We build tilting frames and hatches for outdoor machinery and now move them with hydraulics that leak. We want an electric linear actuator that pins into the same brackets.

1. 24 V DC, 300 mm stroke, 2,500 N push or pull, at a duty of 25 per cent. Full stroke within 25 s at that load, drawing no more than 160 W.
2. With the supply off it must hold 4,500 N either way. Nobody stands under the load. Our brackets swivel, so the load acts along the stroke.
3. The brackets have half-inch pins, parallel to each other, in clevises 30 mm wide inside. Their cheeks reach 15 mm round the pin, and 15 mm is free beyond it.
4. Retracted, the pins may be no more than 530 mm apart.
5. The bay is 165 mm wide and 85 mm high.
6. Mass no more than 5.5 kg.
7. Outdoor use from -25 to +65 C, IP65.
8. Only two supply wires. We reverse them to change direction, and we fuse them. The unit must stop by itself at each end before it meets anything solid, and must always be able to run back.
9. If the load is blocked and the supply stays on, the unit must come to no harm.
10. We need 8,000 a year at a works cost of about 90 euros. The maker builds small DC motors and gear drives. Its tooling must pay back within two years, and its line has no labour for setting end positions by hand.

---

**What the load asks of the screw**

The brief leaves me two load cases: 2,500 N moving and 4,500 N standing still, both along the axis. Side load is excluded, so the guides only keep the rod straight.

Holding without power decides the screw. A ball screw would need little torque, but it runs back under load, so it needs a brake, and both work against 90 euros. A trapezoidal screw holds by friction. On a Tr20 thread with an 18 mm mean diameter, a 4 mm lead gives an angle of 4.05 degrees and locks from a friction of about 0.07. A two-start thread with 8 mm lead would lock only from 0.14, and greased bronze on steel may run at 0.11. I take 4 mm.

At a friction of 0.11 the rated thrust needs 2,500 N x 9 mm x tan(4.05 + 6.5 degrees) = 4.2 N m. At 0.17 it needs about 5.6. The bronze nut has 19.4 mm of full thread, or 548 mm2 of flank, so it runs at 4.6 MPa.

The column must not buckle at full stroke, with the pins 777 mm apart. If all of that length had only the screw's 15.5 mm root, it would buckle at 9.7 kN, above the 4.5 it must hold and the 6 that I size for below. The 28 x 23 mm stainless rod is stiffer.

**Folding it into 530 mm**

A motor in line with the screw is slim, but mine is about 120 mm long beyond the gear housing. Retracted, the pins would be about 597 mm apart. So motor and tube stand side by side on one face of a flat gear housing, which brings the pins to 477 mm.

The motor turns at 5,050 rpm and the screw needs about 250. One spur stage of 20 to 1 with a twelve-tooth pinion at module 1 needs a wheel 240 mm across, and the bay is 165 wide. Two stages fit: 12 to 54 at module 1, then 11 to 49 at module 1.25, together 20.05 to 1. The three shafts lie in one line, 33 and 37.5 mm apart. The housing is 145.5 mm wide and 76 high.

The motor gives 0.32 N m at a quarter duty: 0.32 x 20.05 x 0.9 = 5.8 N m at the screw. The dry case of 5.6 is too close to call covered while friction and gear losses are guesses.

**When the load is blocked**

Stalled, the motor draws 47 A and makes 0.043 x 47 = 2.0 N m. Through the gears that is 36 N m at the screw, or more than 20 kN of thrust. A fuse is too slow to prevent that, so a slip clutch sits in the first wheel. The wheel is free on its shaft between two bronze friction washers and two keyed steel plates, and two disc springs press with about 740 N. The clutch nut is set for 1.75 N m, which is 4,500 N at the rod with a friction of 0.11. With very slick grease, at 0.07, the same torque gives 5.8 kN, so I size the thrust line for 6 kN.

A slipping clutch heats up. A bimetal protector in the motor opens on the raised current, after an estimated 30 s, and stays open until the supply is cut.

**Keeping thrust out of the castings**

Thrust could run from a bearing into the housing wall and on to a rear lug. Then the wall, the bolts and the seam would all carry 6 kN. Instead the rear stub is a steel piece with a cup in its front end, and the cup holds the 3201 double-row thrust bearing. Push goes from the screw's shoulder through bearing ring, wheel hub and sleeve into the bearing, and so into the cup's floor. Pull goes through the M10 x 1 nut on the screw and a threaded seat ring in the cup. The bearing's equivalent static load is 0.66 x 6,000 = 4.0 kN, against a rating of about 5.6 kN.

Between the two pins, the weakest section in pull is the 8.6 mm relief in front of the screw's M10 thread: 6,000 / 58 = 103 MPa, against a yield of about 305 for C45. The nut's preload and the notch add to that, so before release its torque has to be set and the relief worked out for fatigue. The rod's wall at its inner thread relief sees 51 MPa, the stub at its pin hole 31, and the rod end 23.

**Stopping at the ends without setting**

Cams on a geared shaft could work the switches in the housing, but someone must set them on every unit. I put two sealed switches on a strip of board in the top of the tube, and a lobe on the nut's acetal collar presses them. Pegs in drilled holes place the switches, so the board fixes the stroke.

The switches carry only a relay coil's 37 mA. Diodes choose the switch that lies ahead, so the rod can always back away. When the relay drops, it shorts the motor through 0.56 ohm: 24 / (0.51 + 0.56) = 22 A at most. I estimate 1.5 mm of run-on. The hard stops lie 4 mm beyond each switching point: a cone on the screw's collar at the inner end, a bronze bush on the screw's tip at the outer.

The same collar slides on a key in the tube, which takes the nut's torque. Two spring pins hold it to the nut. Their holes are drilled after the rod end is screwed home, in a jig that takes its angle from the rod end's hole. That keeps the two bracket pins parallel, wherever the threads end up.

**Pieces and how they are made**

At 8,000 a year I expect dies for the two housings, tube socket and motor cap to pay back; milling them from solid would cost far more a piece. They are A380 with drafted walls, cored holes and 0.5 mm of stock on the main machined faces. The front housing is also the motor's end shield, which saves a casting.

The cover tube is a 6063 extrusion, because key and switch slot then come free along its 356 mm. A steel tube with the same wall would add over 0.5 kg and take the unit past 5.5 kg. The two wheels are sintered. Both pinions are hobbed on their shafts in 16MnCr5 and case-hardened. Stub and screw are turned from C45, and the rod end from free-cutting steel. The collar, brush holder and brush cover are moulded.

The motor can is steel with a 4 mm wall, since it carries the magnets' flux. A notch and pin set the magnets in line with the brushes. Magnets, brushes, laminations, commutator, bearings, switches, relay and connectors are bought.

**Water, air and wires**

O-rings seal the tube, the stub and both ends of the motor can. Nitrile rubber gaskets, 1 mm thick and squeezed to 0.8, seal the two flat seams. On rubber alone, bolts pulled tight could close that gap until the clutch shaft, which has 0.4 mm of end play, is pinched between its bushes. So a stainless steel ring, 8 mm across and 0.8 thick, sits round every bolt in both seams, in the gasket's hole, and the seams close on metal. At 3.5 N m a bolt pulls with about 3,500 N, and 3,500 / 26.5 = 132 MPa under the ring stays below the castings' yield of about 160. The socket's gasket is a frame, because a full sheet of rubber has no room to spread and would keep the bolts from reaching the rings. At its bolts the housing gasket is only 1 mm wide toward the gear room, which the IP65 test has to prove. The rod pumps 28 mm x 28 mm x pi/4 x 300 mm = 185 cm3 of air a stroke. Without a breather it would draw water past the wiper, so a membrane vent covers a 4 mm hole in the underside.

The 6.5 mm cable enters by a gland in the rear wall and plugs into the limit board. The motor leads pass the front housing in one grommet. The flat switch cable runs under a steel guard between the output wheel and the front wall. Both lie in loops long enough to open the housing.

**Building and opening it**

1. Nut, tip bush, rod and rod end go on the screw; then the collar is pinned.
2. The tube gets its rod guide and switch strip, then the spindle from behind.
3. Socket and tube go on the front housing, with the cross screw, before the motor blocks the way to it. Two jig pins in the bolt holes keep the gasket and its rings in line until the bolts go in.
4. Cable guard, output wheel and preset clutch follow, then rotor, can, cap and tie bolts.
5. Sleeve, seat ring, thrust bearing, nut and stub close the thrust line.
6. The rear housing, with board and gland, is plugged in and bolted. The stub nut and then the supply plug come last.

Five bolts open the gear room once the stub nut is off. The wiper changes from outside. Taking the tube out of its socket means taking the motor off first.

**Check against the brief**

- Thrust 2,500 N: met by calculation in a greased thread, with 5.8 N m against 4.2. A dry thread needs 5.6, which leaves little for cold grease and the wiper, so full thrust at -25 C is to be tested.
- Time: at load the motor drops to about 4,475 rpm, or 14.9 mm/s, so a stroke takes 20 s of the 25 allowed. Met by calculation.
- Power: about 6.6 A, or 158 W, in a greased thread, which is close to the limit of 160 and to be tested. If it is over, a slower gear ratio can use the 5 s to spare. Missed in a dry thread: it takes (5.6 - 4.2) / (20.05 x 0.9 x 0.043) = 1.8 A more, or about 200 W in all. That is also above the protector's 7.5 A, so whether it stays closed for a full stroke is to be tested. The thread must therefore never run dry: before release the nut needs a grease store for the unit's whole life. The model below has none, and an endurance run has to size it, which may lengthen the nut.
- Duty of 25 per cent: to be tested for heat. The clutch shaft's 6 mm bushes run at about 5 MPa and need an endurance run.
- Holding 4,500 N: strength met. Locking depends on friction above 0.07, so it must be tested under vibration. It is no safety brake.
- Brackets: met. The ends are 25.4 and 28 mm across, for 30, with 13 mm holes, reach at most 13 mm of the free 15 beyond the pin, and leave at least 18 mm before the next piece, for cheeks of 15.
- Pins retracted: 477 mm of 530, met. Bay: 145.5 x 76 mm in 165 x 85, met only if the pins may stand off its middle. Their line runs 108.5 mm from the motor's side, and a centred one has 82.5, so the buyer must say where the brackets sit.
- Mass: estimated at 5.0 kg; to be weighed.
- IP65 and temperature: to be tested. Rust outdoors: missed as drawn, because stub, stub nut, rod end and housing bolts are only blackened. They need a plating such as zinc-nickel.
- Two wires, self-stopping and backing away from the ends: met by the circuit, whose diodes and resistor aren't modelled. Being able to run back at any time: missed, because after a long blocked run the protector must cool first. So no unit may ship until the limit board has a current trip, which isn't designed yet and is missing from the model below, to drop the relay well before the protector opens and reset when the supply is reversed. It has to let the starting surge and cold grease pass, and it adds to the works cost. Stopping within the 4 mm is to be tested.
- Blocked load: clutch slip and protector time to be tested, and whether the current trip can tell a slipping clutch from a stiff thread.
- No setting of end positions: met. The clutch nut is still set by hand.
- Works cost and tooling payback: not costed, so both stay open until pieces and dies are priced, before any die is ordered. The plain screw without a brake, the shared end shield and the sintered wheels serve them.

One weakness stays open: at full stroke the guides span only 49 mm. With 0.38 mm of play the rod end can rock by about 2.6 mm. I have to ask the buyer whether the hatches bear that. If not, a longer tube and rod must spread the guides, for which 53 mm of pin distance are left.

design.py (build123d, millimetres) builds the pieces and their assembly, and ends with product, the parts list, where each made piece names the folder of its shop programs. Its other words: bodies: what moves as one, the first standing still; joins: how the copies of a body hold; joints: a tree, each at 0 in the pose drawn; stops: copies that meet at the end of a range; couples: gears, screws, belts and cables; followers: pushed along until they touch; springs: their two ends; cables: drawn only; order: each copy with the way it comes from, and how far; show: about six seconds of the product at work; stands: false if it is held, hung or bolted down; mounted: what a wall, door or bench holds; in_place: wound, tied or threaded where it sits; carries: the load of its use; yearly: how many are made in a year; spec: the ratings, loads, sizes and flows of such a product; drives: what moves each axis; tools: tool points with their payload; tolerances: datums, sizes and fits that matter, by piece. Part 1 of 3:

FILE: design.py
"""Parallel-motor electric linear actuator: 24 V, 300 mm stroke, 2,500 N.

A DC motor drives a self-locking trapezoidal screw through two spur stages and a slip clutch.
Every piece has Z along the actuator, toward the rod end; X runs from the motor to the tube, and Y is up.
A station is a distance from the rear face of the gear housing. Turned outlines are lists of (diameter, z).
"""

from functools import partial
from math import acos, asin, atan2, cos, degrees, hypot, pi, radians, sin, tan

from build123d import *


def polar(radius, angle, centre=(0, 0)):
    return (centre[0] + radius * cos(radians(angle)), centre[1] + radius * sin(radians(angle)))


# ---- Ratings
STROKE, OVERRUN = 300, 4  # between the limit switches; from there to each hard stop (the braked motor runs on by 1.5)
THRUST, STATIC_LOAD, SPEED = 2500, 4500, 16.8  # N, N, and mm/s unloaded
PIN_HOLE, PIN_COUNTERSINK, REAR_PIN, FRONT_PIN = 13, 15, -28, 449

# ---- Gears as (module, teeth, profile shift, thinning of the tooth); 20.05 to 1 from motor to screw
PRESSURE_ANGLE = 20
MOTOR_PINION, CLUTCH_WHEEL = (1, 12, 0.4, 0.07), (1, 54, -0.4, 0.07)
CLUTCH_PINION, OUTPUT_WHEEL = (1.25, 11, 0.4, 0.08), (1.25, 49, -0.4, 0.08)


def centres(a, b):
    return a[0] * (a[1] + b[1]) / 2


def tip_d(gear):
    return gear[0] * (gear[1] + 2 + 2 * gear[2])


# ---- Axes
CLUTCH_AT = (-centres(CLUTCH_PINION, OUTPUT_WHEEL), 0)
MOTOR_AT = (CLUTCH_AT[0] - centres(MOTOR_PINION, CLUTCH_WHEEL), 0)

# ---- Gear housing
HALF, NOSE = 38, 37  # half its thickness; from the screw's axis to its bowed end
REAR_DEPTH, FRONT_FACE = 42, 61
GASKET, JOINT = 1, 0.8  # sheet, and the gap that it is squeezed into
SEAM_STOP_D = 8  # steel rings round the bolts, as thick as the gap; the gaskets' holes hold them
FRONT_DEPTH = FRONT_FACE - REAR_DEPTH - JOINT
EDGE_R = 1
WALL, STOCK = 3.5, 0.5  # cast wall, machining stock
DRAFT_OUT, DRAFT_IN, DRAFT_BOSS, REAR_DRAFT = 1, 2, 3, 1.6
BOLT_X, BOLT_Y = 24, 31
CORNER_BOLTS = [(sx * BOLT_X, sy * BOLT_Y) for sx in (1, -1) for sy in (1, -1)]
END_BOLT = (MOTOR_AT[0] - BOLT_Y, 0)
BOLTS = [*CORNER_BOLTS, END_BOLT]
BOLT_HOLE, BOLT_BOSS, COUNTERBORE, BOLT_SEAT = 5.5, 10, 9, 5.5
LONG_BOLT, SHORT_BOLT, END_TAP, SOCKET_TAP = 70, 45, 9.5, 17
DOWELS, DOWEL_D, DOWEL_LENGTH, DOWEL_BOSS, DOWEL_DEPTH = [(-58, 33), (-58, -33)], 4, 12, 8, 6
RIB_W, RIB_H, BLEND = 2.5, 2.5, 0.7
PRESS, SLIP, PIN_FIT, REGISTER_PLAY = 0.008, 0.04, 0.02, 0.06  # on the diameter; the first is a k5 bearing seat
LEAD_IN, REAMER_ROOM = 0.4, 0.6
STUB_BOSS_D, STUB_BOSS_H, STUB_BOSS_DRAFT = 47, 3, 8
STUB_BOSS_RIM = STUB_BOSS_D + 2 * STOCK * tan(radians(STUB_BOSS_DRAFT))  # across its milled face
EDGE_BREAK = 0.3  # on the cut edges that a hand meets
GLAND_AT, GLAND_THREAD, GLAND_BOSS_D, GLAND_BOSS_TOP = (-84, 13), (12, 1.5), 18, 7
BUSH_BORE, BUSH_D, BUSH_LENGTH, BUSH_FLANGE_D, BUSH_FLANGE = 6, 10, 4, 14, 2  # ISO 2795
BUSH_BOSS_D, BUSH_DEPTH, REAR_BUSH, FRONT_BUSH = 16, 4.7, 7, 54  # the last two are the stations of the flange seats
VENT_AT, VENT_HOLE, VENT_COUNTERSINK, VENT_D, VENT_T = 16, 4, 5.5, 19, 0.3  # in the underside: the rod pumps 185 cm3 of air a stroke

# ---- Rear stub and thrust bearing
STUB_D, STUB_END, STUB_SEAT = 25.4, -41, 0.5
STUB_THREAD, STUB_NUT_AF, STUB_NUT_H = (28, 1.5), 38, 7
PILOT_D, CUP_D, CUP_AF, CUP_FLATS, CUP_LENGTH, CUP_FLOOR, CUP_PLAY = 30, 41, 38, 3.6, 26.5, 4, 0.2
THRUST_BEARING, SHAFT_BEARING, CAP_BEARING = (12, 32, 15.9, 18), (15, 28, 7, 19.2), (8, 22, 7, 12.5)  # bore, outside, width, inner ring
THRUST_AT = STUB_SEAT + CUP_FLOOR
RING_AT = THRUST_AT + THRUST_BEARING[2]
RING_THREAD, RING_AF, RING_BORE, RING_NECK, RING_LENGTH = (34, 1), 36, 27, 7.1, 10.1
NUT_RECESS_D, NUT_RECESS_Z = 20, -7.5
STUB_OUTSIDE = [(STUB_D - 1.6, STUB_END - STUB_SEAT), (STUB_D, STUB_END - STUB_SEAT + 0.8), (STUB_D, -12.3), (25.8, -12.3), (STUB_THREAD[0], -11.2), (STUB_THREAD[0], -5.65), (25.8, -5.65), (25.8, -3),
                (PILOT_D - 0.8, -3), (PILOT_D - REGISTER_PLAY, -2.6), (PILOT_D - REGISTER_PLAY, 0), (CUP_D - 0.8, 0), (CUP_D, 0.4), (CUP_D, CUP_LENGTH - 0.5), (CUP_D - 1, CUP_LENGTH)]
STUB_INSIDE = [(0, NUT_RECESS_Z), (NUT_RECESS_D, NUT_RECESS_Z), (NUT_RECESS_D, CUP_FLOOR - 0.6), (RING_BORE, CUP_FLOOR - 0.6), (RING_BORE, CUP_FLOOR), (THRUST_BEARING[1], CUP_FLOOR),
               (THRUST_BEARING[1], 19.5), (34.4, 19.5), (34.4, 21.5), (RING_THREAD[0], 21.5), (RING_THREAD[0], CUP_LENGTH)]
RING_OUTSIDE = [(32.6, 0), (RING_THREAD[0], 0.7), (RING_THREAD[0], RING_NECK - 1.5), (32.6, RING_NECK - 1.5), (32.6, RING_NECK), (42, RING_NECK), (42, RING_LENGTH - 1), (RING_AF, RING_LENGTH)]
STUB_NUT_OUTSIDE = [(STUB_NUT_AF - 1, 0), (44, 1.3), (44, STUB_NUT_H - 1.3), (STUB_NUT_AF - 1, STUB_NUT_H)]

# ---- O-rings, all of one cord
CORD, GROOVE_W, GROOVE_DEPTH = 1.5, 2.1, 1.2
STUB_SEAL_D = PILOT_D + 2 * GROOVE_W

# ---- Lead screw Tr20 x 4 (origin at the bearing shoulder), nut and rod
SCREW_D, LEAD, CREST_PLAY, FLANK_PLAY, FLANK_ANGLE = 20, 4, 0.25, 0.15, 30
SCREW_ROOT, NUT_BORE, NUT_ROOT = SCREW_D - LEAD - 2 * CREST_PLAY, SCREW_D - LEAD, SCREW_D + 2 * CREST_PLAY
GROOVE_FLOOR = LEAD / 2 + FLANK_PLAY - (LEAD / 2 + 2 * CREST_PLAY) * tan(radians(FLANK_ANGLE / 2))
COLLAR_H, THREAD_START, NUT_THREAD, NUT_LENGTH = 3, 12.5, 24, 34
THREAD_CHAMFER = 2.3  # at 45 degrees and past the root, on both ends of screw and nut
SCREW_NECK, NUT_MOUTH = SCREW_D - 2 * THREAD_CHAMFER, NUT_BORE + 2 * THREAD_CHAMFER
STOP_CONE = COLLAR_H + (NUT_MOUTH - SCREW_D) / 2  # the collar's front is the inner stop, and fits the nut's chamfer
NUT_AT = FRONT_FACE + COLLAR_H + OVERRUN
NUT_RIDGE = (FRONT_FACE + THREAD_START - NUT_AT) % LEAD  # where the screw's ridge crosses +X in the nut
THREAD_END = NUT_AT + NUT_THREAD + STROKE + OVERRUN - FRONT_FACE
TIP_D, TIP_LENGTH, TIP_TAP, TIP_BUSH_D, TIP_BUSH_BORE, TIP_THREAD, TIP_WASHER = 12, 8, 14.5, 22.6, 12.2, 8, (8.4, 21, 4)
TIP_BUSH = [(TIP_BUSH_D - 0.5, 0), (TIP_BUSH_D, 0.25), (TIP_BUSH_D, TIP_LENGTH - 0.45), (TIP_BUSH_D - 0.5, TIP_LENGTH - 0.2)]  # the outer stop: its face meets the nut outside the chamfer
OUTPUT_AT, OUTPUT_W, OUTPUT_HUB_D, OUTPUT_AF, OUTPUT_HOLES, OUTPUT_HOLE_D, OUTPUT_HOLE_R = 41, 10, 19, 12.4, 6, 10, 19
SHAFT_BEARING_AT = FRONT_FACE - SHAFT_BEARING[2]
LOCK_THREAD, BEARING_NUT_H, CLUTCH_NUT_H = (10, 1), 8.4, 5
SCREW_FLATS = (OUTPUT_AT + 0.5 - FRONT_FACE, 0.6 - SHAFT_BEARING[2])
JOURNAL_END = THRUST_AT + 0.6 - FRONT_FACE
SCREW_SHANK = [(8.6, JOURNAL_END - 11), (LOCK_THREAD[0], JOURNAL_END - 10.3), (LOCK_THREAD[0], JOURNAL_END - 1.5), (8.6, JOURNAL_END - 1.5), (8.6, JOURNAL_END), (11.2, JOURNAL_END),
               (THRUST_BEARING[0] + PRESS, JOURNAL_END + 0.4), (THRUST_BEARING[0] + PRESS, RING_AT - 0.5 - FRONT_FACE), (THRUST_BEARING[0] - SLIP, RING_AT - FRONT_FACE), (THRUST_BEARING[0] - SLIP, SCREW_FLATS[0]),
               (14, SCREW_FLATS[0]), (SHAFT_BEARING[0] + PRESS, SCREW_FLATS[0] + 0.5), (SHAFT_BEARING[0] + PRESS, 0), (SCREW_D - 0.8, 0), (SCREW_D, 0.4)]
SCREW_RELIEF = [(SCREW_D, STOP_CONE), (SCREW_NECK, STOP_CONE + THREAD_CHAMFER), (SCREW_NECK, THREAD_START), (SCREW_D, THREAD_START + THREAD_CHAMFER)]
SCREW_TIP = [(SCREW_D, THREAD_END - THREAD_CHAMFER), (SCREW_NECK, THREAD_END), (TIP_D - SLIP, THREAD_END), (TIP_D - SLIP, THREAD_END + TIP_LENGTH - 0.4), (TIP_D - 0.8, THREAD_END + TIP_LENGTH)]
SLEEVE_D, SLEEVE_BORE, SLEEVE_LENGTH = 17, 12.2, OUTPUT_AT - RING_AT
SLEEVE = [(SLEEVE_D - 0.4, 0), (SLEEVE_D, 0.2), (SLEEVE_D, SLEEVE_LENGTH - 0.2), (SLEEVE_D - 0.4, SLEEVE_LENGTH)]
NUT_D, ROD_THREAD, ROD_THREAD_LENGTH, END_THREAD = 31, (28, 1), 10.5, (25, 1.5)
NUT_PINS, NUT_PIN_D, NUT_PIN_LENGTH, NUT_PIN_DEPTH = [(0, 5), (270, 19)], 4, 10, 3.2  # each pin's way and z
NUT_STOP_D, NUT_STOP_H = 26, 1  # goes over the screw's collar, clear of the housing
NUT_OUTSIDE = [(NUT_STOP_D - 1, 0), (NUT_STOP_D, 0.5), (NUT_STOP_D, NUT_STOP_H), (NUT_D - 1, NUT_STOP_H), (NUT_D, NUT_STOP_H + 0.5), (NUT_D, NUT_LENGTH - 0.3), (NUT_D - 0.6, NUT_LENGTH)]
NUT_CORE = [(NUT_MOUTH, 0), (NUT_BORE, THREAD_CHAMFER), (NUT_BORE, NUT_THREAD - THREAD_CHAMFER), (NUT_MOUTH, NUT_THREAD)]
NUT_SOCKET = [(ROD_THREAD[0] + 0.2, NUT_THREAD), (ROD_THREAD[0] + 0.2, NUT_THREAD + 2), (ROD_THREAD[0], NUT_THREAD + 2), (ROD_THREAD[0], NUT_LENGTH)]
GUIDE_COLLAR_D, GUIDE_COLLAR_BORE, GUIDE_COLLAR_Z, GUIDE_COLLAR_H, GUIDE_COLLAR_LAND, MOULD_WALL, MOULD_DRAFT = 46.7, NUT_D - 0.04, 2, 20, 2.5, 2, 0.65
COLLAR_POCKETS, NOTCH_POCKET = [(35, 34), (146, 36), (225, 54), (315, 54)], 20  # middle and span, in degrees
NOTCH_R, NOTCH_DRAFT = NUT_PIN_D / 2 + 0.02, 3
ROD_BORE, ROD_AT = 23, NUT_AT + NUT_THREAD

# ---- Rod and rod end
ROD_D, ROD_SHOULDER, ROD_TIP = 28, 439, 460.5
ROD_LENGTH = ROD_SHOULDER - ROD_AT
ROD_OUTSIDE = [(ROD_D - 1.3, 0), (ROD_D, 0.65), (ROD_D, ROD_LENGTH - 0.3), (ROD_D - 0.6, ROD_LENGTH)]  # its thread runs out, with no relief
ROD_INSIDE = [(ROD_BORE, 0), (ROD_BORE, ROD_LENGTH - 16.65), (25.2, ROD_LENGTH - 16.65), (25.2, ROD_LENGTH - 14), (END_THREAD[0], ROD_LENGTH - 14), (END_THREAD[0], ROD_LENGTH)]
END_OUTSIDE = [(23, -13), (END_THREAD[0], -12), (END_THREAD[0], -2.65), (23, -2.65), (23, 0), (ROD_D - 0.6, 0), (ROD_D, 0.3), (ROD_D, ROD_TIP - ROD_SHOULDER - 1.5), (ROD_D - 3, ROD_TIP - ROD_SHOULDER)]

# ---- Tube socket and cover tube
SOCKET_AT, SOCKET_END, SOCKET_PLATE, SOCKET_D, RING_BLEND = FRONT_FACE + JOINT, 86, 6.5, 60.5, 3
LOBE_W, LOBE_DRAFT, LOBE_BLEND = 12, 4, 2
TUBE_D, TUBE_AT, MOUTH_AT, RIM_R = 50.8, 65, 424, 3
TUBE_BORE, MOUTH_D, TUBE_SEAT_D, REGISTER_D, REGISTER_H, TUBE_SEAL_AT = 47, 48, 50.54, 36, 2.7, 83
SOCKET_BORE, TUBE_SEAT = TUBE_SEAT_D + REGISTER_PLAY, SOCKET_END - TUBE_AT
LOBE_CORES, LOBE_CORE_D, LOBE_CORE_DEPTH = [(0.8 * x, 0.8 * y) for x, y in CORNER_BOLTS], 5.2, 21
CROSS_SCREW_AT, CROSS_SCREW_SEAT, CROSS_PAD_W, CROSS_SPOT_D, CROSS_HOLE = 77.5, 30, 11, 9, 4.2
SCREW_SEAL = (4.5, 7, 1)  # under the cross screw's head
TUBE_LENGTH, GUIDE_AT = MOUTH_AT - RIM_R - TUBE_AT, NUT_AT + NUT_LENGTH + STROKE + OVERRUN + 1
TUBE_FOOT = [(TUBE_SEAT_D - 1, 0), (TUBE_SEAT_D, 0.9), (TUBE_SEAT_D, TUBE_SEAT), (TUBE_D, TUBE_SEAT + 0.5)]
TUBE_MOUTH = [(MOUTH_D, GUIDE_AT - TUBE_AT), (MOUTH_D, TUBE_LENGTH - 0.3), (MOUTH_D + 0.6, TUBE_LENGTH)]
KEY_W, KEY_TOP, KEY_PLAY, PROFILE_R = 7, 20.5, 0.3, 0.4

# ---- Rod guide: its flange is the tube's rounded mouth, and it holds a plain bearing and the wiper
GUIDE_LENGTH, GUIDE_FIT, ROD_BUSH_D, ROD_BUSH_FIT, ROD_PLAY, WIPER_D, WIPER_H = MOUTH_AT - GUIDE_AT, 0.06, 32, 0.05, 0.08, 38, 5
ROD_BUSH_LENGTH = GUIDE_LENGTH - WIPER_H
GUIDE_SPIGOT = [(MOUTH_D - 0.8, 0), (MOUTH_D + GUIDE_FIT, 1), (MOUTH_D + GUIDE_FIT, GUIDE_LENGTH - RIM_R), (TUBE_D, GUIDE_LENGTH - RIM_R)]
GUIDE_INSIDE = [(ROD_BUSH_D + 0.8, 0), (ROD_BUSH_D, 0.8), (ROD_BUSH_D, ROD_BUSH_LENGTH), (WIPER_D, ROD_BUSH_LENGTH), (WIPER_D, GUIDE_LENGTH - 0.5), (WIPER_D + 0.6, GUIDE_LENGTH)]

# ---- Limit switches, on a strip of board in the top of the tube; a lobe on the guide collar presses their plungers from the key's side
STRIP_W, STRIP_T, STRIP_FACE, STRIP_PLAY, STRIP_FLOAT = 13, 1, 21.7, 0.15, 0.25
STRIP_AT, STRIP_LENGTH = TUBE_AT + STRIP_FLOAT, GUIDE_AT - TUBE_AT - 2 * STRIP_FLOAT
LIP_T, LIP_INNER, LIP_OUTER, COLLAR_GAP = 1.2, 5.4, 8.2, 8.8  # the last three from the strip's middle
SWITCH_SIZE, SWITCH_OFFSET, SWITCH_PEGS, SWITCH_LEADS, PEG_D = (13.3, 7, 5.4), 4, [(-0.15, -1), (8.15, -1)], [(0.5, -4.1), (7.5, -4.1)], 1.5
PLUNGER_TIP, PLUNGER_R, PLUNGER_W, TRIP, PRESSED, PLUNGER_TRAVEL = 6.4, 1, 1.8, 0.8, 2, 2.9  # it opens at 0.5 to 1.1
LOBE_INNER, LOBE_OUTER, LOBE_TOP, RAMP_ANGLE, RAMP_FOOT = 17.3, 19.9, PLUNGER_TIP - PRESSED, 35, (7.1, 6)
RAMP_SLOPE = tan(radians(RAMP_ANGLE))
DWELL_FROM, DWELL_TO = RAMP_FOOT[1] + (RAMP_FOOT[0] - LOBE_TOP) / RAMP_SLOPE, GUIDE_COLLAR_H - (COLLAR_GAP - LOBE_TOP) / RAMP_SLOPE
TRIP_RUN = (PRESSED - TRIP + PLUNGER_R / cos(radians(RAMP_ANGLE)) - PLUNGER_R) / RAMP_SLOPE  # from the dwell to a plunger that has just switched
RETRACT_AT, EXTEND_AT = NUT_AT + GUIDE_COLLAR_Z + DWELL_FROM - TRIP_RUN, NUT_AT + GUIDE_COLLAR_Z + DWELL_TO + TRIP_RUN + STROKE
SIGNAL_HEADER, SIGNAL_PLUG, SIGNAL_MATED, STRIP_SOCKET = (7, 4.25, 4.05), (5, 3.2, 5.7), 7.15, 8  # JST GH, three ways
WAY_D, SOCKET_WAY, HOUSING_WAY = 7, (0, 20.8), (0, 23)  # the cable's way to the gear room
GUARD_AT, GUARD_T, GUARD_SCREWS, GUARD_TAP = 53.7, 0.91, [(-42, 15), (-85, 22.5)], 4.9
GUARD_OUTLINE = [(6, 19), (6, 27), (-12, 27), (-17, 24), (-62, 24), (-66.5, 20.8), (-74.5, 20.8), (-82, 27), (-89.5, 26), (-89.5, 19), (-82, 14.5), (-76, 17.7), (-65, 17.7), (-52, 10.5), (-30, 10.5), (-8, 19)]

# ---- Motor
CAN_D, CAN_AT, CAN_END, CAP_H, CAP_BOSS_D, CAP_BOSS_H, MOTOR_SEAT_D = 65, 62, 174, 5, 26, 3, 68
LABEL_AT, LABEL_W, LABEL_ARC, LABEL_WAY, LABEL_T = 83, 16, 48, 133, 0.2
CAN_BORE, BRUSH_ROOM = 57, 19.5  # 4 mm of iron carry the magnets' flux; the gearbox end is bored out this deep for the brush holder
CAN_SEAT_D, SPIGOT_BORE, SPIGOT_TOP, CAP_SPIGOT, CAP_WALL, SPIGOT_SEAL = 60.4, 53, 6, 8, 2.5, 2.7
CAN_PIN_WAY, CAN_PIN_R, CAN_PIN_D, CAN_PIN_LENGTH, CAN_PIN_DEPTH, CAN_NOTCH_W, CAN_NOTCH_H = 290, 31.6, 2, 4, 3, 2.4, 1.2  # clocks the magnets to the brushes
CAN_PIN_AT = polar(CAN_PIN_R, CAN_PIN_WAY, MOTOR_AT)
SPIGOT_D, CAN_LENGTH = CAN_SEAT_D - REGISTER_PLAY, CAN_END - CAN_AT
CAN_MOUTHS = [[(CAN_SEAT_D + 0.8, 0), (CAN_SEAT_D, 0.7), (CAN_SEAT_D, depth), (CAN_BORE + 1, depth), (CAN_BORE, depth + 0.5)] for depth in (BRUSH_ROOM, CAP_SPIGOT + 0.5)]
CAN_INSIDE = CAN_MOUTHS[0] + [(d, CAN_LENGTH - z) for d, z in reversed(CAN_MOUTHS[1])]
CAN_OUTSIDE = [(CAN_D - 0.6, 0), (CAN_D, 0.3), (CAN_D, CAN_LENGTH - 0.3), (CAN_D - 0.6, CAN_LENGTH)]
TIE_R, TIE_LENGTH, TIE_SEAT, TIE_HOLE, TIE_BOSS, TIE_TAP = 25.5, 120, 52.5, 4.5, 8, 7.8
TIES, HOLDER_SCREWS = [polar(TIE_R, a) for a in (90, 270)], [polar(TIE_R, a) for a in (60, 240)]
MOTOR_BOSS_D, MOTOR_LIP, MOTOR_LIP_D, SCREW_BOSS_D = 34, 2, 24.5, 34
LEAD_HOLES, LEAD_HOLE_D, GROMMET_BORE = [(-16.5, -14)], 7, 4.8
PINION_AT, PINION_W, ARMATURE_SEAT_D, COMMUTATOR_SEAT_D, CAP_BEARING_AT, WAVE_WASHER, CAP_HUB_AT = 31, 10, 12, 14, 170, 1.5, 169
CAP_FLOOR, ARMATURE_FIT = CAP_BEARING_AT + CAP_BEARING[2] + WAVE_WASHER - CAN_END, 0.015
ARMATURE_D, STACK_AT, STACK_LENGTH, SLOTS, COMMUTATOR_D, COMMUTATOR_AT, COMMUTATOR_H = 45, 92, 65, 12, 23, FRONT_FACE + COLLAR_H, 19
SLOT_OUTLINE, SLOT_MOUTH, SLOT_LINER = [(12.5, -1.5), (20, -3.3), (20, 3.3), (12.5, 1.5)], 2.5, 0.25
MOTOR_SHAFT = [(tip_d(MOTOR_PINION) - 1, PINION_AT - FRONT_FACE), (tip_d(MOTOR_PINION), PINION_AT + 0.5 - FRONT_FACE), (tip_d(MOTOR_PINION), PINION_AT + PINION_W - FRONT_FACE),
               (10, PINION_AT + PINION_W - FRONT_FACE), (10, -SHAFT_BEARING[2] - 0.5), (14, -SHAFT_BEARING[2] - 0.5), (SHAFT_BEARING[0] + PRESS, -SHAFT_BEARING[2]), (SHAFT_BEARING[0] + PRESS, 0), (17.5, 0), (17.5, COLLAR_H),
               (COMMUTATOR_SEAT_D + ARMATURE_FIT, COLLAR_H), (COMMUTATOR_SEAT_D + ARMATURE_FIT, STACK_AT - 0.5 - FRONT_FACE), (COMMUTATOR_SEAT_D - 0.6, STACK_AT - FRONT_FACE), (ARMATURE_SEAT_D + ARMATURE_FIT, STACK_AT - FRONT_FACE),
               (ARMATURE_SEAT_D + ARMATURE_FIT, STACK_AT + STACK_LENGTH - FRONT_FACE), (ARMATURE_SEAT_D - 0.4, STACK_AT + STACK_LENGTH + 1 - FRONT_FACE), (ARMATURE_SEAT_D - 0.4, CAP_BEARING_AT - FRONT_FACE), (CAP_BEARING[0] + PRESS, CAP_BEARING_AT - FRONT_FACE),
               (CAP_BEARING[0] + PRESS, CAP_BEARING_AT + CAP_BEARING[2] - 0.4 - FRONT_FACE), (CAP_BEARING[0] - 0.8, CAP_BEARING_AT + CAP_BEARING[2] - FRONT_FACE)]
MAGNET_AT, MAGNET_LENGTH, MAGNET_BORE, MAGNET_ARC = 88.5, 72, 46, 120
HOLDER_D, HOLDER_BORE, HOLDER_H, HOLDER_WALL, BRUSH_END, COVER_T = 59, 25, 10.2, 1.6, 27.6, 1.2
HOLDER_AT = FRONT_FACE + SPIGOT_TOP
BRUSH_W, BRUSH_H, BRUSH_BACK, LEAD_SLOT_END, LEAD_SLOT_Z = 6, 8, 20.5, 22, 6  # a brush may wear by 5
BRUSH_SPRING_D, BRUSH_WIRE, BRUSH_SPRING_FREE = 5.5, 0.4, 17  # 2.8 N on a new brush, 1.4 on a worn one
CUTOUT_Y, CUTOUT_W, CAPACITOR_Y, CAPACITOR_W, BRUSH_LEAD = -16, 15, -20.7, 7.2, 18.8

# ---- Clutch shaft (origin at the back of its pinion) and slip clutch
CLUTCH_Z, CLUTCH_SEAT_D, CLUTCH_FLAT, END_PLAY = 40, 10, 3.2, 0.2
PLATE_D, PLATE_T, FRICTION_T, PLATE_PLAY, WHEEL_W, WHEEL_WEB, WHEEL_RECESS_D = 30, 2.28, 0.91, 0.15, 8, 5, 32
DISC_SPRING = (10.2, 20, 0.8, 0.95)  # bore, outside, thickness, height as fitted (1.35 free): 740 N
WHEEL_BORE, WHEEL_AT = CLUTCH_SEAT_D + 0.06, CLUTCH_Z - PLATE_T - FRICTION_T - WHEEL_WEB
SPRINGS_AT = WHEEL_AT - FRICTION_T - PLATE_T - DISC_SPRING[3]
CLUTCH_NECK_D, CLUTCH_NECK_TOP, CLUTCH_THREAD_END = 8, 13.5, -12.3
CLUTCH_PINION_W, CLUTCH_SHOULDER = FRONT_BUSH - BUSH_FLANGE - END_PLAY - CLUTCH_Z, REAR_BUSH + BUSH_FLANGE + END_PLAY - CLUTCH_Z
CLUTCH_SHAFT = [(BUSH_BORE - 0.7, CLUTCH_SHOULDER - 5.8), (BUSH_BORE - SLIP, CLUTCH_SHOULDER - 5.4), (BUSH_BORE - SLIP, CLUTCH_SHOULDER), (CLUTCH_NECK_D - 0.6, CLUTCH_SHOULDER), (CLUTCH_NECK_D, CLUTCH_SHOULDER + 0.3),
                (CLUTCH_NECK_D, CLUTCH_NECK_TOP - CLUTCH_Z), (8.8, CLUTCH_NECK_TOP - CLUTCH_Z), (LOCK_THREAD[0], CLUTCH_NECK_TOP + 0.6 - CLUTCH_Z), (CLUTCH_SEAT_D, 0), (tip_d(CLUTCH_PINION), 0),
                (tip_d(CLUTCH_PINION), CLUTCH_PINION_W - 0.5), (tip_d(CLUTCH_PINION) - 1, CLUTCH_PINION_W), (BUSH_BORE - SLIP, CLUTCH_PINION_W), (BUSH_BORE - SLIP, CLUTCH_PINION_W + 5.4), (BUSH_BORE - 0.7, CLUTCH_PINION_W + 5.8)]

# ---- Limit board, with its relay and three connectors
BOARD_AT, BOARD_T = 8, 1.6
BOARD_TOP = BOARD_AT + BOARD_T
BOARD_POSTS, POST_D, POST_TAP, BOARD_HOLE = [(-45, -22.5), (-54, 21.5), (-86.5, -22.5)], 7, 5.2, 3.4
BOARD_OUTLINE = [(-94.5, -19), (-88, -27.3), (-40.5, -27.3), (-40.5, -16), (-46.5, -12), (-46.5, 27.3), (-80, 27.3), (-80, 9), (-81.5, 7.5), (-94.5, 7.5)]
RELAY_AT, RELAY_SIZE, RELAY_MIDDLE, RELAY_DRILL, COIL_DRILL = (-68, 2), (27.5, 31.9, 19.8), (-0.5, -11.95), 1.6, 1.1  # T90 pattern
RELAY_PINS, COIL_PINS = [(8.9, -15.2), (-8.9, -17.74), (-8.9, -25.34)], [(5.1, -2.54), (-5.1, -2.54)]
SUPPLY_SOCKET, MOTOR_SOCKET, SIGNAL_SOCKET = ((-89.5, -10), 270), ((-70.5, 22), 0), ((-89.5, 2.7), 90)  # place and turn
POWER_PLAN, POWER_PITCH, POWER_DRILL, POWER_BODY, POWER_NOSE, POWER_TAIL = (15.5, 8.1), 7.2, 4.5, 8, 7.7, 3.5  # XT60
POWER_MATED = 2 * POWER_BODY + POWER_NOSE
CABLE_D, CORE_D, CORE_APART, RIBBON_T, GLAND_LENGTH = 6.5, 2.2, 2.4, 1, 19

TAP_PITCH = {3: 0.5, 4: 0.7, 5: 0.8, 8: 1.25}
UP = (Align.CENTER, Align.CENTER, Align.MIN)


# ======================================================================== Features that many pieces share

def section(outside, inside=()):
    """Half section of a turned piece; both outlines run toward +Z."""
    inside = list(inside) or [(0, outside[0][1])]
    back = [(0, outside[-1][1])] if inside[-1][0] == 0 else []
    back += [*reversed(inside)] + ([(0, outside[0][1])] if inside[0][0] == 0 and inside[0][1] != outside[0][1] else [])
    with BuildSketch(Plane.XZ) as sketch:
        with BuildLine():
            Polyline([(d / 2, z) for d, z in [*outside, *back]], close=True)
        make_face()
    return sketch.sketch


def plain(d, length, edge=0):
    """Outline of a cylinder with chamfered ends (a negative edge, for a bore)."""
    return [(d - 2 * edge, 0), (d, abs(edge)), (d, length - abs(edge)), (d - 2 * edge, length)] if edge else [(d, 0), (d, length)]


def rounds(places, d, z0, z1, mode=Mode.SUBTRACT):
    """Plain holes, or with Mode.ADD plain studs."""
    with Locations(*[(x, y, min(z0, z1)) for x, y in places]):
        Cylinder(d / 2, abs(z1 - z0), align=UP, mode=mode)


def cones(places, d0, z0, d1, z1, mode=Mode.SUBTRACT):
    (low_z, low_d), (high_z, high_d) = sorted([(z0, d0), (z1, d1)])
    with Locations(*[(x, y, low_z) for x, y in places]):
        Cone(low_d / 2, high_d / 2, high_z - low_z, align=UP, mode=mode)


def bosses(places, d, tip, root, draft=DRAFT_BOSS, mode=Mode.ADD):
    """Drafted bosses, or cored holes: d across at the tip, and growing toward the root."""
    cones(places, d, tip, d + 2 * abs(root - tip) * tan(radians(draft)), root, mode)


def seat(places, d, mouth, floor, edge=LEAD_IN):
    """Bored or reamed holes with a lead-in."""
    rounds(places, d, mouth, floor)
    cones(places, d + 2 * edge, mouth, d, mouth + (edge if floor > mouth else -edge))


def pilot_drill(d):
    return round(d - 0.2, 1)


def reamed(places, d, mouth, depth, way, edge=LEAD_IN):
    """Blind pin holes, with the drilled room under the reamer."""
    seat(places, d, mouth, mouth + way * depth, edge)
    rounds(places, pilot_drill(d), mouth, mouth + way * (depth + REAMER_ROOM))


def tap_drill(d):
    return round(d - TAP_PITCH[d], 1)


def tap_drill_depth(d, depth):
    return depth + 2 * TAP_PITCH[d]


def tapped(places, d, mouth, depth, way):
    """Blind tapped holes, with the drilled room under the thread."""
    rounds(places, d, mouth, mouth + way * depth)
    rounds(places, tap_drill(d), mouth, mouth + way * tap_drill_depth(d, depth))


def drafted(sketch, z0, z1, draft):
    """A sketch carried from z0 to z1, narrowing by the draft."""
    solid = Solid.extrude_taper(sketch.face(), (0, 0, abs(z1 - z0)), draft)
    return Pos(0, 0, z0) * (solid if z1 > z0 else solid.mirror(Plane.XY))


def tapered(plan, z0, z1, draft):
    """The same for a curved outline, given as a function of its inset."""
    return Solid.make_loft([Pos(0, 0, z) * plan(abs(z - z0) * tan(radians(draft))).wire() for z in (z0, z1)], ruled=True)


def ribs(lines, z0, z1, width=RIB_W, draft=DRAFT_BOSS, mode=Mode.ADD):
    for a, b in lines:
        with BuildSketch(mode=Mode.PRIVATE) as rib:
            with Locations(Location(((a[0] + b[0]) / 2, (a[1] + b[1]) / 2), degrees(atan2(b[1] - a[1], b[0] - a[0])))):
                Rectangle(hypot(b[0] - a[0], b[1] - a[1]), width)
        add(drafted(rib.sketch, z0, z1, draft), mode=mode)


def face_at(part, z):
    return [f for f in part.faces().filter_by(Plane.XY) if abs(f.center().Z - z) < 1e-4]


def blend(part, z, radius):
    """Rounds the feet of the bosses and ribs that stand on level z."""
    walls = [e for f in part.faces() if f.geom_type in (GeomType.CONE, GeomType.PLANE) and abs(f.center().Z - z) > 0.1 for e in f.edges()]
    fillet([e for f in face_at(part, z) for e in f.edges() if e in walls], radius)


def beside(centre, places):
    return [(centre[0] + x, centre[1] + y) for x, y in places]


def teeth(gear):
    """Involute spur gear with a tooth on +X."""
    module, count, shift, thinning = gear
    angle = radians(PRESSURE_ANGLE)
    pitch_r, tip_r = module * count / 2, tip_d(gear) / 2
    base_r, root_r = pitch_r * cos(angle), tip_r - 2.25 * module
    foot_r = root_r + 0.22 * module

    def half(r):
        lean = acos(min(base_r / r, 1))
        return degrees((pi / 2 + 2 * shift * tan(angle)) / count - thinning / (2 * pitch_r) + tan(angle) - angle - tan(lean) + lean)

    start = max(base_r, foot_r)
    radii = [start + (tip_r - start) * f for f in (0, 0.12, 0.35, 0.65, 1)]
    edges = []
    for k in range(count):
        mid, step = k * 360 / count, 360 / count
        for side in (-1, 1):
            edges.append(Edge.make_spline([Vector(polar(r, mid + side * half(r))) for r in radii]))
            if start > foot_r:
                edges.append(Edge.make_line(polar(foot_r, mid + side * half(start)), polar(start, mid + side * half(start))))
        edges.append(Edge.make_three_point_arc(polar(tip_r, mid - half(tip_r)), polar(tip_r, mid), polar(tip_r, mid + half(tip_r))))
        edges.append(Edge.make_three_point_arc(polar(foot_r, mid + half(start)), polar(root_r, mid + step / 2), polar(foot_r, mid + step - half(start))))
    face = Face(Wire.combine(edges)[0])
    return face if face.normal_at().Z > 0 else -face


def cut_teeth(gear, z0, z1):
    """Cuts the gaps of a pinion into a turned blank."""
    with BuildSketch(Plane.XY.offset(z0), mode=Mode.PRIVATE) as gaps:
        Circle(tip_d(gear) / 2 + 1)
        add(teeth(gear), mode=Mode.SUBTRACT)
    extrude(gaps.sketch, z1 - z0, mode=Mode.SUBTRACT)


def flatted(d, *flats):
    """A round with flats at the given X."""
    with BuildSketch() as sketch:
        Circle(d / 2)
        for x in flats:
            with Locations((x + (d / 2 if x > 0 else -d / 2), 0)):
                Rectangle(d, d, mode=Mode.SUBTRACT)
    return sketch.sketch


def hexagon(af, corners=None):
    with BuildSketch() as sketch:
        RegularPolygon(af / 2, 6, major_radius=False)
        if corners:
            Circle(corners / 2, mode=Mode.INTERSECT)
    return sketch.sketch


def thread_groove(floor_d, open_d, z0, z1):
    """Turns of a right-handed trapezoidal groove, whose middle crosses +X at z0."""
    spread = GROOVE_FLOOR / 2 + abs(open_d - floor_d) / 2 * tan(radians(FLANK_ANGLE / 2))
    corners = [(floor_d / 2, 0, -GROOVE_FLOOR / 2), (open_d / 2, 0, -spread), (open_d / 2, 0, spread), (floor_d / 2, 0, GROOVE_FLOOR / 2)]
    turn = Solid.sweep(Face(Wire.make_polygon(corners)), Edge.make_helix(LEAD, LEAD, floor_d / 2), is_frenet=True)
    return [Pos(0, 0, z0 + k * LEAD) * turn for k in range(int((z1 - z0) / LEAD) + 1)]


# ======================================================================== Castings

def housing_plan(inset=0, socket=False):
    """Half round at the motor, bowed at the tube. The socket's plate stops behind its bolts."""
    corner, bow = HALF - BOLT_Y, NOSE - BOLT_X
    nose_r = (bow ** 2 + BOLT_Y ** 2 - corner ** 2) / (2 * (bow - corner))
    blend = degrees(asin(BOLT_Y / (nose_r - corner)))
    r, top = corner - inset, HALF - inset
    x, y = polar(r, blend, (BOLT_X, BOLT_Y))
    back = -BOLT_X if socket else MOTOR_AT[0]
    with BuildSketch() as plan:
        with BuildLine():
            Line((back, -top), (BOLT_X, -top))
            RadiusArc((BOLT_X, -top), (x, -y), -r)
            ThreePointArc((x, -y), (NOSE - inset, 0), (x, y))
            RadiusArc((x, y), (BOLT_X, top), -r)
            Line((BOLT_X, top), (back, top))
            if socket:
                RadiusArc((back, top), (back - r, BOLT_Y), -r)
                Line((back - r, BOLT_Y), (back - r, -BOLT_Y))
                RadiusArc((back - r, -BOLT_Y), (back, -top), -r)
            else:
                ThreePointArc((back, top), (back - top, 0), (back, -top))
        make_face()
    return plan.sketch


def room_plan(inset=0):
    """The gear room at the seam, between the bosses of bolts and dowels"""
    with BuildSketch() as plan:
        add(housing_plan(WALL + inset))
        with Locations(*BOLTS):
            Circle(BOLT_BOSS / 2 + inset, mode=Mode.SUBTRACT)
        with Locations(*DOWELS):
            Circle(DOWEL_BOSS / 2 + inset, mode=Mode.SUBTRACT)
        fillet(plan.vertices(), 3 - inset)
    return plan.sketch


def rear_housing_casting():
    top = REAR_DEPTH + STOCK
    with BuildPart() as casting:
        add(tapered(housing_plan, top, 0, DRAFT_OUT))
        fillet(face_at(casting.part, 0)[0].edges(), EDGE_R)
        bosses([(0, 0)], STUB_BOSS_D, -STUB_BOSS_H - STOCK, 0, STUB_BOSS_DRAFT)
        add(tapered(room_plan, top, WALL, REAR_DRAFT), mode=Mode.SUBTRACT)
        fillet(face_at(casting.part, WALL)[0].edges(), 1)
        # Seats of the clutch bush, the gland and the board
        bosses([CLUTCH_AT], BUSH_BOSS_D, REAR_BUSH + STOCK, 1)
        bosses([GLAND_AT], GLAND_BOSS_D, GLAND_BOSS_TOP, 1)
        bosses(BOARD_POSTS, POST_D, BOARD_AT + STOCK, 1)
        ribs([(polar(CUP_D / 2 + 2, degrees(atan2(y, x))), (x, y)) for x, y in CORNER_BOLTS], WALL - 0.5, WALL + RIB_H)
        blend(casting.part, WALL, BLEND)
        blend(casting.part, 0, EDGE_R)
        bosses([(0, 0)], CUP_AF - 1.5, STUB_SEAT + STOCK, WALL, 8, Mode.SUBTRACT)
    return casting.part


def make_rear_housing():
    with BuildPart() as housing:
        add(rear_housing_casting())
        split(bisect_by=Plane.XY.offset(REAR_DEPTH), keep=Keep.BOTTOM)
        split(bisect_by=Plane.XY.offset(-STUB_BOSS_H), keep=Keep.TOP)
        revolve(section([(STUB_BOSS_RIM + 2 * EDGE_BREAK, -STUB_BOSS_H), (STUB_BOSS_RIM + 2 * EDGE_BREAK, 2 * EDGE_BREAK - STUB_BOSS_H)], [(STUB_BOSS_RIM - 2 * EDGE_BREAK, -STUB_BOSS_H)]), Axis.Z, mode=Mode.SUBTRACT)
        seat(BOLTS, COUNTERBORE, 0, BOLT_SEAT, EDGE_BREAK)
        rounds(BOLTS, BOLT_HOLE, 0, REAR_DEPTH)
        rounds([GLAND_AT], GLAND_THREAD[0], 0, GLAND_BOSS_TOP)
        # The stub's six flats index its pin hole
        extrude(Pos(0, 0, STUB_SEAT) * hexagon(CUP_AF + CUP_PLAY, CUP_D + CUP_PLAY), WALL - STUB_SEAT + 0.1, mode=Mode.SUBTRACT)
        rounds([(0, 0)], STUB_SEAL_D, STUB_SEAT - GROOVE_DEPTH, STUB_SEAT)
        seat([(0, 0)], PILOT_D, -STUB_BOSS_H, STUB_SEAT, EDGE_BREAK)
        rounds([CLUTCH_AT], BUSH_BOSS_D + 1, REAR_BUSH, REAR_BUSH + STOCK)
        seat([CLUTCH_AT], BUSH_D, REAR_BUSH, REAR_BUSH - BUSH_DEPTH)
        rounds(BOARD_POSTS, POST_D + 1, BOARD_AT, BOARD_AT + STOCK)
        tapped(BOARD_POSTS, 3, BOARD_AT, POST_TAP, -1)
        reamed(DOWELS, DOWEL_D + PIN_FIT, REAR_DEPTH, DOWEL_DEPTH, -1)
        with Locations(Plane((0, -HALF, VENT_AT), z_dir=(0, -1, 0))):
            CounterSinkHole(VENT_HOLE / 2, VENT_COUNTERSINK / 2, 2 * WALL, 90)
    return housing.part


def spigot_plan(places, inset):
    """The hollow inside a motor spigot, between the bosses of its screws"""
    with BuildSketch() as plan:
        Circle(SPIGOT_BORE / 2 - inset)
        with Locations(*places):
            Circle(TIE_BOSS / 2 + inset, mode=Mode.SUBTRACT)
        fillet([v for v in plan.vertices() if abs(v.Y) > 1 and abs(hypot(v.X, v.Y) - SPIGOT_BORE / 2 + inset) < 1e-3], 1.8 - inset)
    return plan.sketch


def turn_spigot(centre, shoulder, tip):
    """Machines a seat, a spigot and an O-ring groove for the motor can"""
    way = 1 if tip > shoulder else -1
    groove, groove_d = shoulder + way * (SPIGOT_SEAL - GROOVE_W / 2), CAN_SEAT_D - 2 * GROOVE_DEPTH
    outline = [(SPIGOT_D, shoulder), (SPIGOT_D, groove), (groove_d, groove), (groove_d, groove + way * GROOVE_W), (SPIGOT_D, groove + way * GROOVE_W),
               (SPIGOT_D, tip - way * LEAD_IN), (SPIGOT_D - 2 * LEAD_IN, tip), (0, tip), (0, tip + way)]
    chips = Solid.revolve(section([(MOTOR_SEAT_D + 1, shoulder), (MOTOR_SEAT_D + 1, tip + way)], outline[:-1]).face(), 360, Axis.Z)
    add(Pos(*centre) * chips, mode=Mode.SUBTRACT)


def front_housing_casting():
    """Origin on the front face. It is also the motor's end shield."""
    low, floor = -FRONT_DEPTH - STOCK, -WALL
    with BuildPart() as casting:
        add(tapered(housing_plan, low, 0, DRAFT_OUT))
        fillet(face_at(casting.part, 0)[0].edges(), EDGE_R)
        add(tapered(room_plan, low, floor, DRAFT_IN + 0.5), mode=Mode.SUBTRACT)
        fillet(face_at(casting.part, floor)[0].edges(), 1)
        bosses([MOTOR_AT], MOTOR_SEAT_D, CAN_AT - FRONT_FACE + STOCK, 0, 8)
        # Spigots for the motor can and the socket, and the bosses of the three shafts and the cable guard
        bosses([MOTOR_AT], SPIGOT_D + 2 * STOCK, SPIGOT_TOP + STOCK, 0, DRAFT_IN)
        add(Pos(*MOTOR_AT) * tapered(partial(spigot_plan, TIES + HOLDER_SCREWS), SPIGOT_TOP + STOCK, 0, DRAFT_BOSS + 1), mode=Mode.SUBTRACT)
        bosses([(0, 0)], REGISTER_D + STOCK, REGISTER_H, 0)
        bosses([(0, 0)], SCREW_BOSS_D, -SHAFT_BEARING[2], -1, 5)
        bosses([CLUTCH_AT], BUSH_BOSS_D, FRONT_BUSH - FRONT_FACE - STOCK, -1, 5)
        bosses([MOTOR_AT], MOTOR_BOSS_D, -SHAFT_BEARING[2] - MOTOR_LIP, -1, 5)
        bosses(beside(MOTOR_AT, TIES), TIE_BOSS, TIE_SEAT - FRONT_FACE, -1, 5)
        bosses(GUARD_SCREWS, POST_D, GUARD_AT - FRONT_FACE, -1, 5)
        ribs([((0, 0), place) for place in CORNER_BOLTS] + [((0, 0), END_BOLT)], floor + 0.5, floor - RIB_H, draft=5)
        blend(casting.part, floor, BLEND)
        blend(casting.part, 0, 0.5)
        bosses(beside(MOTOR_AT, LEAD_HOLES), LEAD_HOLE_D, floor, 0, 5, Mode.SUBTRACT)
        bosses([HOUSING_WAY], WAY_D, floor, 0, 5, Mode.SUBTRACT)
    return casting.part


def make_front_housing():
    seam, bush = -FRONT_DEPTH, FRONT_BUSH - FRONT_FACE
    with BuildPart() as housing:
        add(front_housing_casting())
        split(bisect_by=Plane.XY.offset(seam), keep=Keep.TOP)
        turn_spigot(MOTOR_AT, CAN_AT - FRONT_FACE, SPIGOT_TOP)
        revolve(section([(REGISTER_D + 2, 0), (REGISTER_D + 2, REGISTER_H)], [(REGISTER_D - REGISTER_PLAY, 0), (REGISTER_D - REGISTER_PLAY, REGISTER_H - LEAD_IN), (REGISTER_D - REGISTER_PLAY - 2 * LEAD_IN, REGISTER_H)]), Axis.Z, mode=Mode.SUBTRACT)
        seat([(0, 0)], SHAFT_BEARING[1], REGISTER_H, -SHAFT_BEARING[2])
        seat([MOTOR_AT], SHAFT_BEARING[1], 0, -SHAFT_BEARING[2])
        rounds([MOTOR_AT], MOTOR_LIP_D, -SHAFT_BEARING[2] - MOTOR_LIP, 0)
        rounds([CLUTCH_AT], BUSH_BOSS_D + 1, bush - STOCK, bush)
        seat([CLUTCH_AT], BUSH_D, bush, bush + BUSH_DEPTH)
        rounds(CORNER_BOLTS, BOLT_HOLE, seam, 0)
        tapped([END_BOLT], 5, seam, END_TAP, 1)
        reamed(DOWELS, DOWEL_D - PIN_FIT, seam, DOWEL_DEPTH, 1)
        rounds(beside(MOTOR_AT, TIES), TIE_HOLE, TIE_SEAT - FRONT_FACE, SPIGOT_TOP)
        tapped(beside(MOTOR_AT, HOLDER_SCREWS), 3, SPIGOT_TOP, 6, -1)
        tapped(GUARD_SCREWS, 3, GUARD_AT - FRONT_FACE, GUARD_TAP, 1)
        rounds([CAN_PIN_AT], CAN_PIN_D, CAN_AT - FRONT_FACE, CAN_AT - FRONT_FACE - CAN_PIN_DEPTH)
    return housing.part


def cable_way(end, width):
    """A notch from the register outward, for the switches' cable"""
    with BuildSketch() as way:
        SlotCenterPoint((end[0] / 2, end[1] / 2), end, width)
    return way.sketch


def ring_foot():
    """The blend from the socket's ring to its plate; toward the motor it runs out at the plate's edge."""
    with BuildPart(mode=Mode.PRIVATE) as foot:
        revolve(section([(SOCKET_D + 3 * RING_BLEND, SOCKET_PLATE - 1), (SOCKET_D + 3 * RING_BLEND, SOCKET_PLATE - 0.05), (SOCKET_D - 0.2, SOCKET_PLATE - 0.05), (SOCKET_D - 0.4, SOCKET_PLATE + 2 * RING_BLEND)]), Axis.Z)
        fillet([e for e in foot.edges().filter_by(GeomType.CIRCLE) if abs(e.radius - SOCKET_D / 2 + 0.1) < 0.01], RING_BLEND)
        add(drafted(housing_plan(1, socket=True), 0, SOCKET_END - SOCKET_AT, DRAFT_OUT), mode=Mode.INTERSECT)
    return foot.part


def socket_casting():
    """Origin on the back of the plate."""
    top, floor = SOCKET_END - SOCKET_AT, TUBE_AT - SOCKET_AT + STOCK
    with BuildPart() as casting:
        with BuildSketch(mode=Mode.PRIVATE) as ring:
            Circle(SOCKET_D / 2)
            Rectangle(CROSS_SCREW_SEAT + STOCK, CROSS_PAD_W, align=(Align.MAX, Align.CENTER))
        add(drafted(ring.sketch, SOCKET_PLATE - 1, top, DRAFT_OUT))
        for x, y in CORNER_BOLTS:
            with BuildSketch(mode=Mode.PRIVATE) as lobe:
                SlotCenterPoint((x * 0.65, y * 0.65), (x, y), LOBE_W)
            add(drafted(lobe.sketch, SOCKET_PLATE - 1, top, LOBE_DRAFT))
        fillet([e for e in casting.edges() if abs(e.center().Y) > CROSS_PAD_W and e.bounding_box().size.Z > top / 2 and hypot(e.center().X, e.center().Y) < SOCKET_D / 2], LOBE_BLEND)
        plate = drafted(housing_plan(0.3, socket=True), -STOCK, SOCKET_PLATE, DRAFT_OUT)
        add(plate.fillet(0.6, face_at(plate, SOCKET_PLATE)[0].edges()))
        add(ring_foot())
        bosses([(0, 0)], SOCKET_BORE - 1.8, floor, top, 1.5, Mode.SUBTRACT)
        bosses(LOBE_CORES, LOBE_CORE_D, LOBE_CORE_DEPTH, -STOCK, 2.2, Mode.SUBTRACT)
        add(drafted(cable_way(SOCKET_WAY, WAY_D), floor, -STOCK, 5), mode=Mode.SUBTRACT)
    return casting.part


def make_socket():
    top, groove = SOCKET_END - SOCKET_AT, TUBE_SEAL_AT - SOCKET_AT
    with BuildPart() as socket:
        add(socket_casting())
        split(bisect_by=Plane.XY, keep=Keep.TOP)
        seat([(0, 0)], SOCKET_BORE, top, TUBE_AT - SOCKET_AT)
        seat([(0, 0)], REGISTER_D, 0, top)
        rounds([(0, 0)], SOCKET_BORE + 2 * GROOVE_DEPTH, groove - GROOVE_W / 2, groove + GROOVE_W / 2)
        tapped(CORNER_BOLTS, 5, 0, SOCKET_TAP, 1)
        with Locations(Plane((-CROSS_SCREW_SEAT, 0, CROSS_SCREW_AT - SOCKET_AT), z_dir=(-1, 0, 0))):
            Cylinder(CROSS_SPOT_D / 2, 1, align=UP, mode=Mode.SUBTRACT)
            Hole(2, 8)
    return socket.part

def motor_cap_casting():
    """Origin on the seat for the can."""
    tip, floor, hub = -CAP_SPIGOT - STOCK, CAP_H - CAP_WALL, CAP_HUB_AT - CAN_END
    with BuildPart() as casting:
        cones([(0, 0)], CAN_D, -STOCK, CAN_D - 0.4, CAP_H, Mode.ADD)
        fillet(face_at(casting.part, CAP_H)[0].edges(), 1.5)
        bosses([(0, 0)], CAP_BOSS_D, CAP_H + CAP_BOSS_H, CAP_H, 10)
        fillet(face_at(casting.part, CAP_H + CAP_BOSS_H)[0].edges(), 1)
        # Spigot and bearing hub
        bosses([(0, 0)], SPIGOT_D + STOCK, tip, -STOCK, DRAFT_IN)
        add(tapered(partial(spigot_plan, TIES), tip, floor, DRAFT_BOSS), mode=Mode.SUBTRACT)
        bosses([(0, 0)], CAP_BEARING[1] + 5, hub, floor, 4)
        bosses([(0, 0)], CAP_BEARING[1] - 2, CAP_FLOOR - STOCK, hub, 4, Mode.SUBTRACT)
        blend(casting.part, floor, BLEND)
        blend(casting.part, CAP_H, EDGE_R)
    return casting.part


def make_motor_cap():
    with BuildPart() as cap:
        add(motor_cap_casting())
        turn_spigot((0, 0), 0, -CAP_SPIGOT)
        seat([(0, 0)], CAP_BEARING[1], CAP_HUB_AT - CAN_END, CAP_FLOOR)
        tapped(TIES, 4, -CAP_SPIGOT, TIE_TAP, 1)
        cones(TIES, 4 + 2 * LEAD_IN, -CAP_SPIGOT, 4, LEAD_IN - CAP_SPIGOT)
    return cap.part


def make_housing_gasket():
    with BuildPart() as gasket:
        with BuildSketch():
            add(housing_plan())
            add(room_plan(), mode=Mode.SUBTRACT)
        extrude(amount=GASKET)
        rounds(BOLTS, SEAM_STOP_D, 0, GASKET)
        rounds(DOWELS, DOWEL_D + 0.2, 0, GASKET)
    return gasket.part


def make_socket_gasket():
    """A frame, so that the rubber has room to spread; it also surrounds the mouths of the socket's cores."""
    with BuildPart() as gasket:
        with BuildSketch(mode=Mode.PRIVATE) as window:
            add(housing_plan(WALL + EDGE_R, socket=True))
            for places in (CORNER_BOLTS, LOBE_CORES):
                with Locations(*places):
                    Circle(LOBE_W / 2, mode=Mode.SUBTRACT)
        with BuildSketch():
            add(housing_plan(0.4, socket=True))
            add(window.sketch, mode=Mode.SUBTRACT)
        extrude(amount=GASKET)
        rounds(CORNER_BOLTS, SEAM_STOP_D, 0, GASKET)
    return gasket.part


def make_seam_stop():
    return make_washer(BOLT_HOLE, SEAM_STOP_D, JOINT)


# ======================================================================== Thrust line: stub, screw, nut, rod

def pin_hole(z, d):
    """For a half-inch clevis pin, across a round of diameter d."""
    with Locations(*[Plane((0, side * d / 2, z), z_dir=(0, side, 0)) for side in (1, -1)]):
        CounterSinkHole(PIN_HOLE / 2, PIN_COUNTERSINK / 2, d, 90)


def make_stub():
    with BuildPart() as stub:
        revolve(section(STUB_OUTSIDE, STUB_INSIDE), Axis.Z)
        with BuildSketch():
            Circle(CUP_D)
            add(hexagon(CUP_AF), mode=Mode.SUBTRACT)
        extrude(amount=CUP_FLATS, mode=Mode.SUBTRACT)
        pin_hole(REAR_PIN - STUB_SEAT, STUB_D)
    return stub.part


def make_stub_nut():
    with BuildPart() as nut:
        revolve(section(STUB_NUT_OUTSIDE, plain(STUB_THREAD[0], STUB_NUT_H)), Axis.Z)
        extrude(hexagon(STUB_NUT_AF), STUB_NUT_H, mode=Mode.INTERSECT)
    return nut.part


def make_seat_ring():
    with BuildPart() as ring:
        revolve(section(RING_OUTSIDE, plain(RING_BORE, RING_LENGTH)), Axis.Z)
        extrude(hexagon(RING_AF), RING_LENGTH, mode=Mode.INTERSECT)
    return ring.part


def make_sleeve():
    with BuildPart() as sleeve:
        revolve(section(SLEEVE, plain(SLEEVE_BORE, SLEEVE_LENGTH)), Axis.Z)
    return sleeve.part


def make_lead_screw():
    with BuildPart() as screw:
        revolve(section(SCREW_SHANK + SCREW_RELIEF + SCREW_TIP), Axis.Z)
        with BuildSketch(Plane.XY.offset(SCREW_FLATS[0])):
            Rectangle(SCREW_D, SCREW_D)
            Rectangle(OUTPUT_AF, SCREW_D, mode=Mode.SUBTRACT)
        extrude(amount=SCREW_FLATS[1] - SCREW_FLATS[0], mode=Mode.SUBTRACT)
        tapped([(0, 0)], TIP_THREAD, THREAD_END + TIP_LENGTH, TIP_TAP, -1)
        turns = thread_groove(SCREW_ROOT, SCREW_D + 0.6, THREAD_START - LEAD / 2, THREAD_END + LEAD / 2)
        for every_other in (turns[::2], turns[1::2]):
            add(every_other, clean=False, mode=Mode.SUBTRACT)
    return screw.part


def make_drive_nut():
    """Its pin holes are drilled once rod and rod end are screwed home, and take their angle from the rod end's hole."""
    with BuildPart() as nut:
        revolve(section(NUT_OUTSIDE, NUT_CORE + NUT_SOCKET), Axis.Z)
        for turn in thread_groove(NUT_ROOT, NUT_BORE - 0.6, NUT_RIDGE - 2 * LEAD, NUT_THREAD + LEAD / 2):
            add(turn, clean=False, mode=Mode.SUBTRACT)
        with Locations(*[Plane((*polar(NUT_D / 2, way), z), z_dir=(*polar(1, way), 0)) for way, z in NUT_PINS]):
            Hole(NUT_PIN_D / 2, NUT_PIN_DEPTH)
    return nut.part


def sector(inner, outer, middle, span, inset):
    inner, outer = inner + inset, outer - inset
    a, b = (middle + side * (span / 2 - degrees(inset / inner)) for side in (-1, 1))
    with BuildSketch() as pocket:
        with BuildLine():
            ThreePointArc(polar(outer, a), polar(outer, middle), polar(outer, b))
            Line(polar(outer, b), polar(inner, b))
            ThreePointArc(polar(inner, b), polar(inner, middle), polar(inner, a))
            Line(polar(inner, a), polar(outer, a))
        make_face()
        fillet(pocket.vertices(), 1 - inset)
    return pocket.sketch


def collar_pocket(middle, span, mouth, floor):
    return tapered(partial(sector, NUT_D / 2 + MOULD_WALL, GUIDE_COLLAR_D / 2 - MOULD_WALL, middle, span), mouth, floor, MOULD_DRAFT)


def pin_notch(pin, mouth):
    """Room for a pin of the nut, open to the collar's end at z = mouth."""
    way, z, r = pin[0], pin[1] - GUIDE_COLLAR_Z, NOTCH_R
    wide = r + abs(z - mouth) * tan(radians(NOTCH_DRAFT))
    with BuildSketch(Plane.YZ.rotated((0, 0, way)), mode=Mode.PRIVATE) as notch:
        with BuildLine():
            Polyline((-r, z), (-wide, mouth), (wide, mouth), (r, z))
            ThreePointArc((r, z), (0, z + r if z > mouth else z - r), (-r, z))
        make_face()
    return Solid.extrude(notch.sketch.face(), (*polar(GUIDE_COLLAR_D, way), 0))
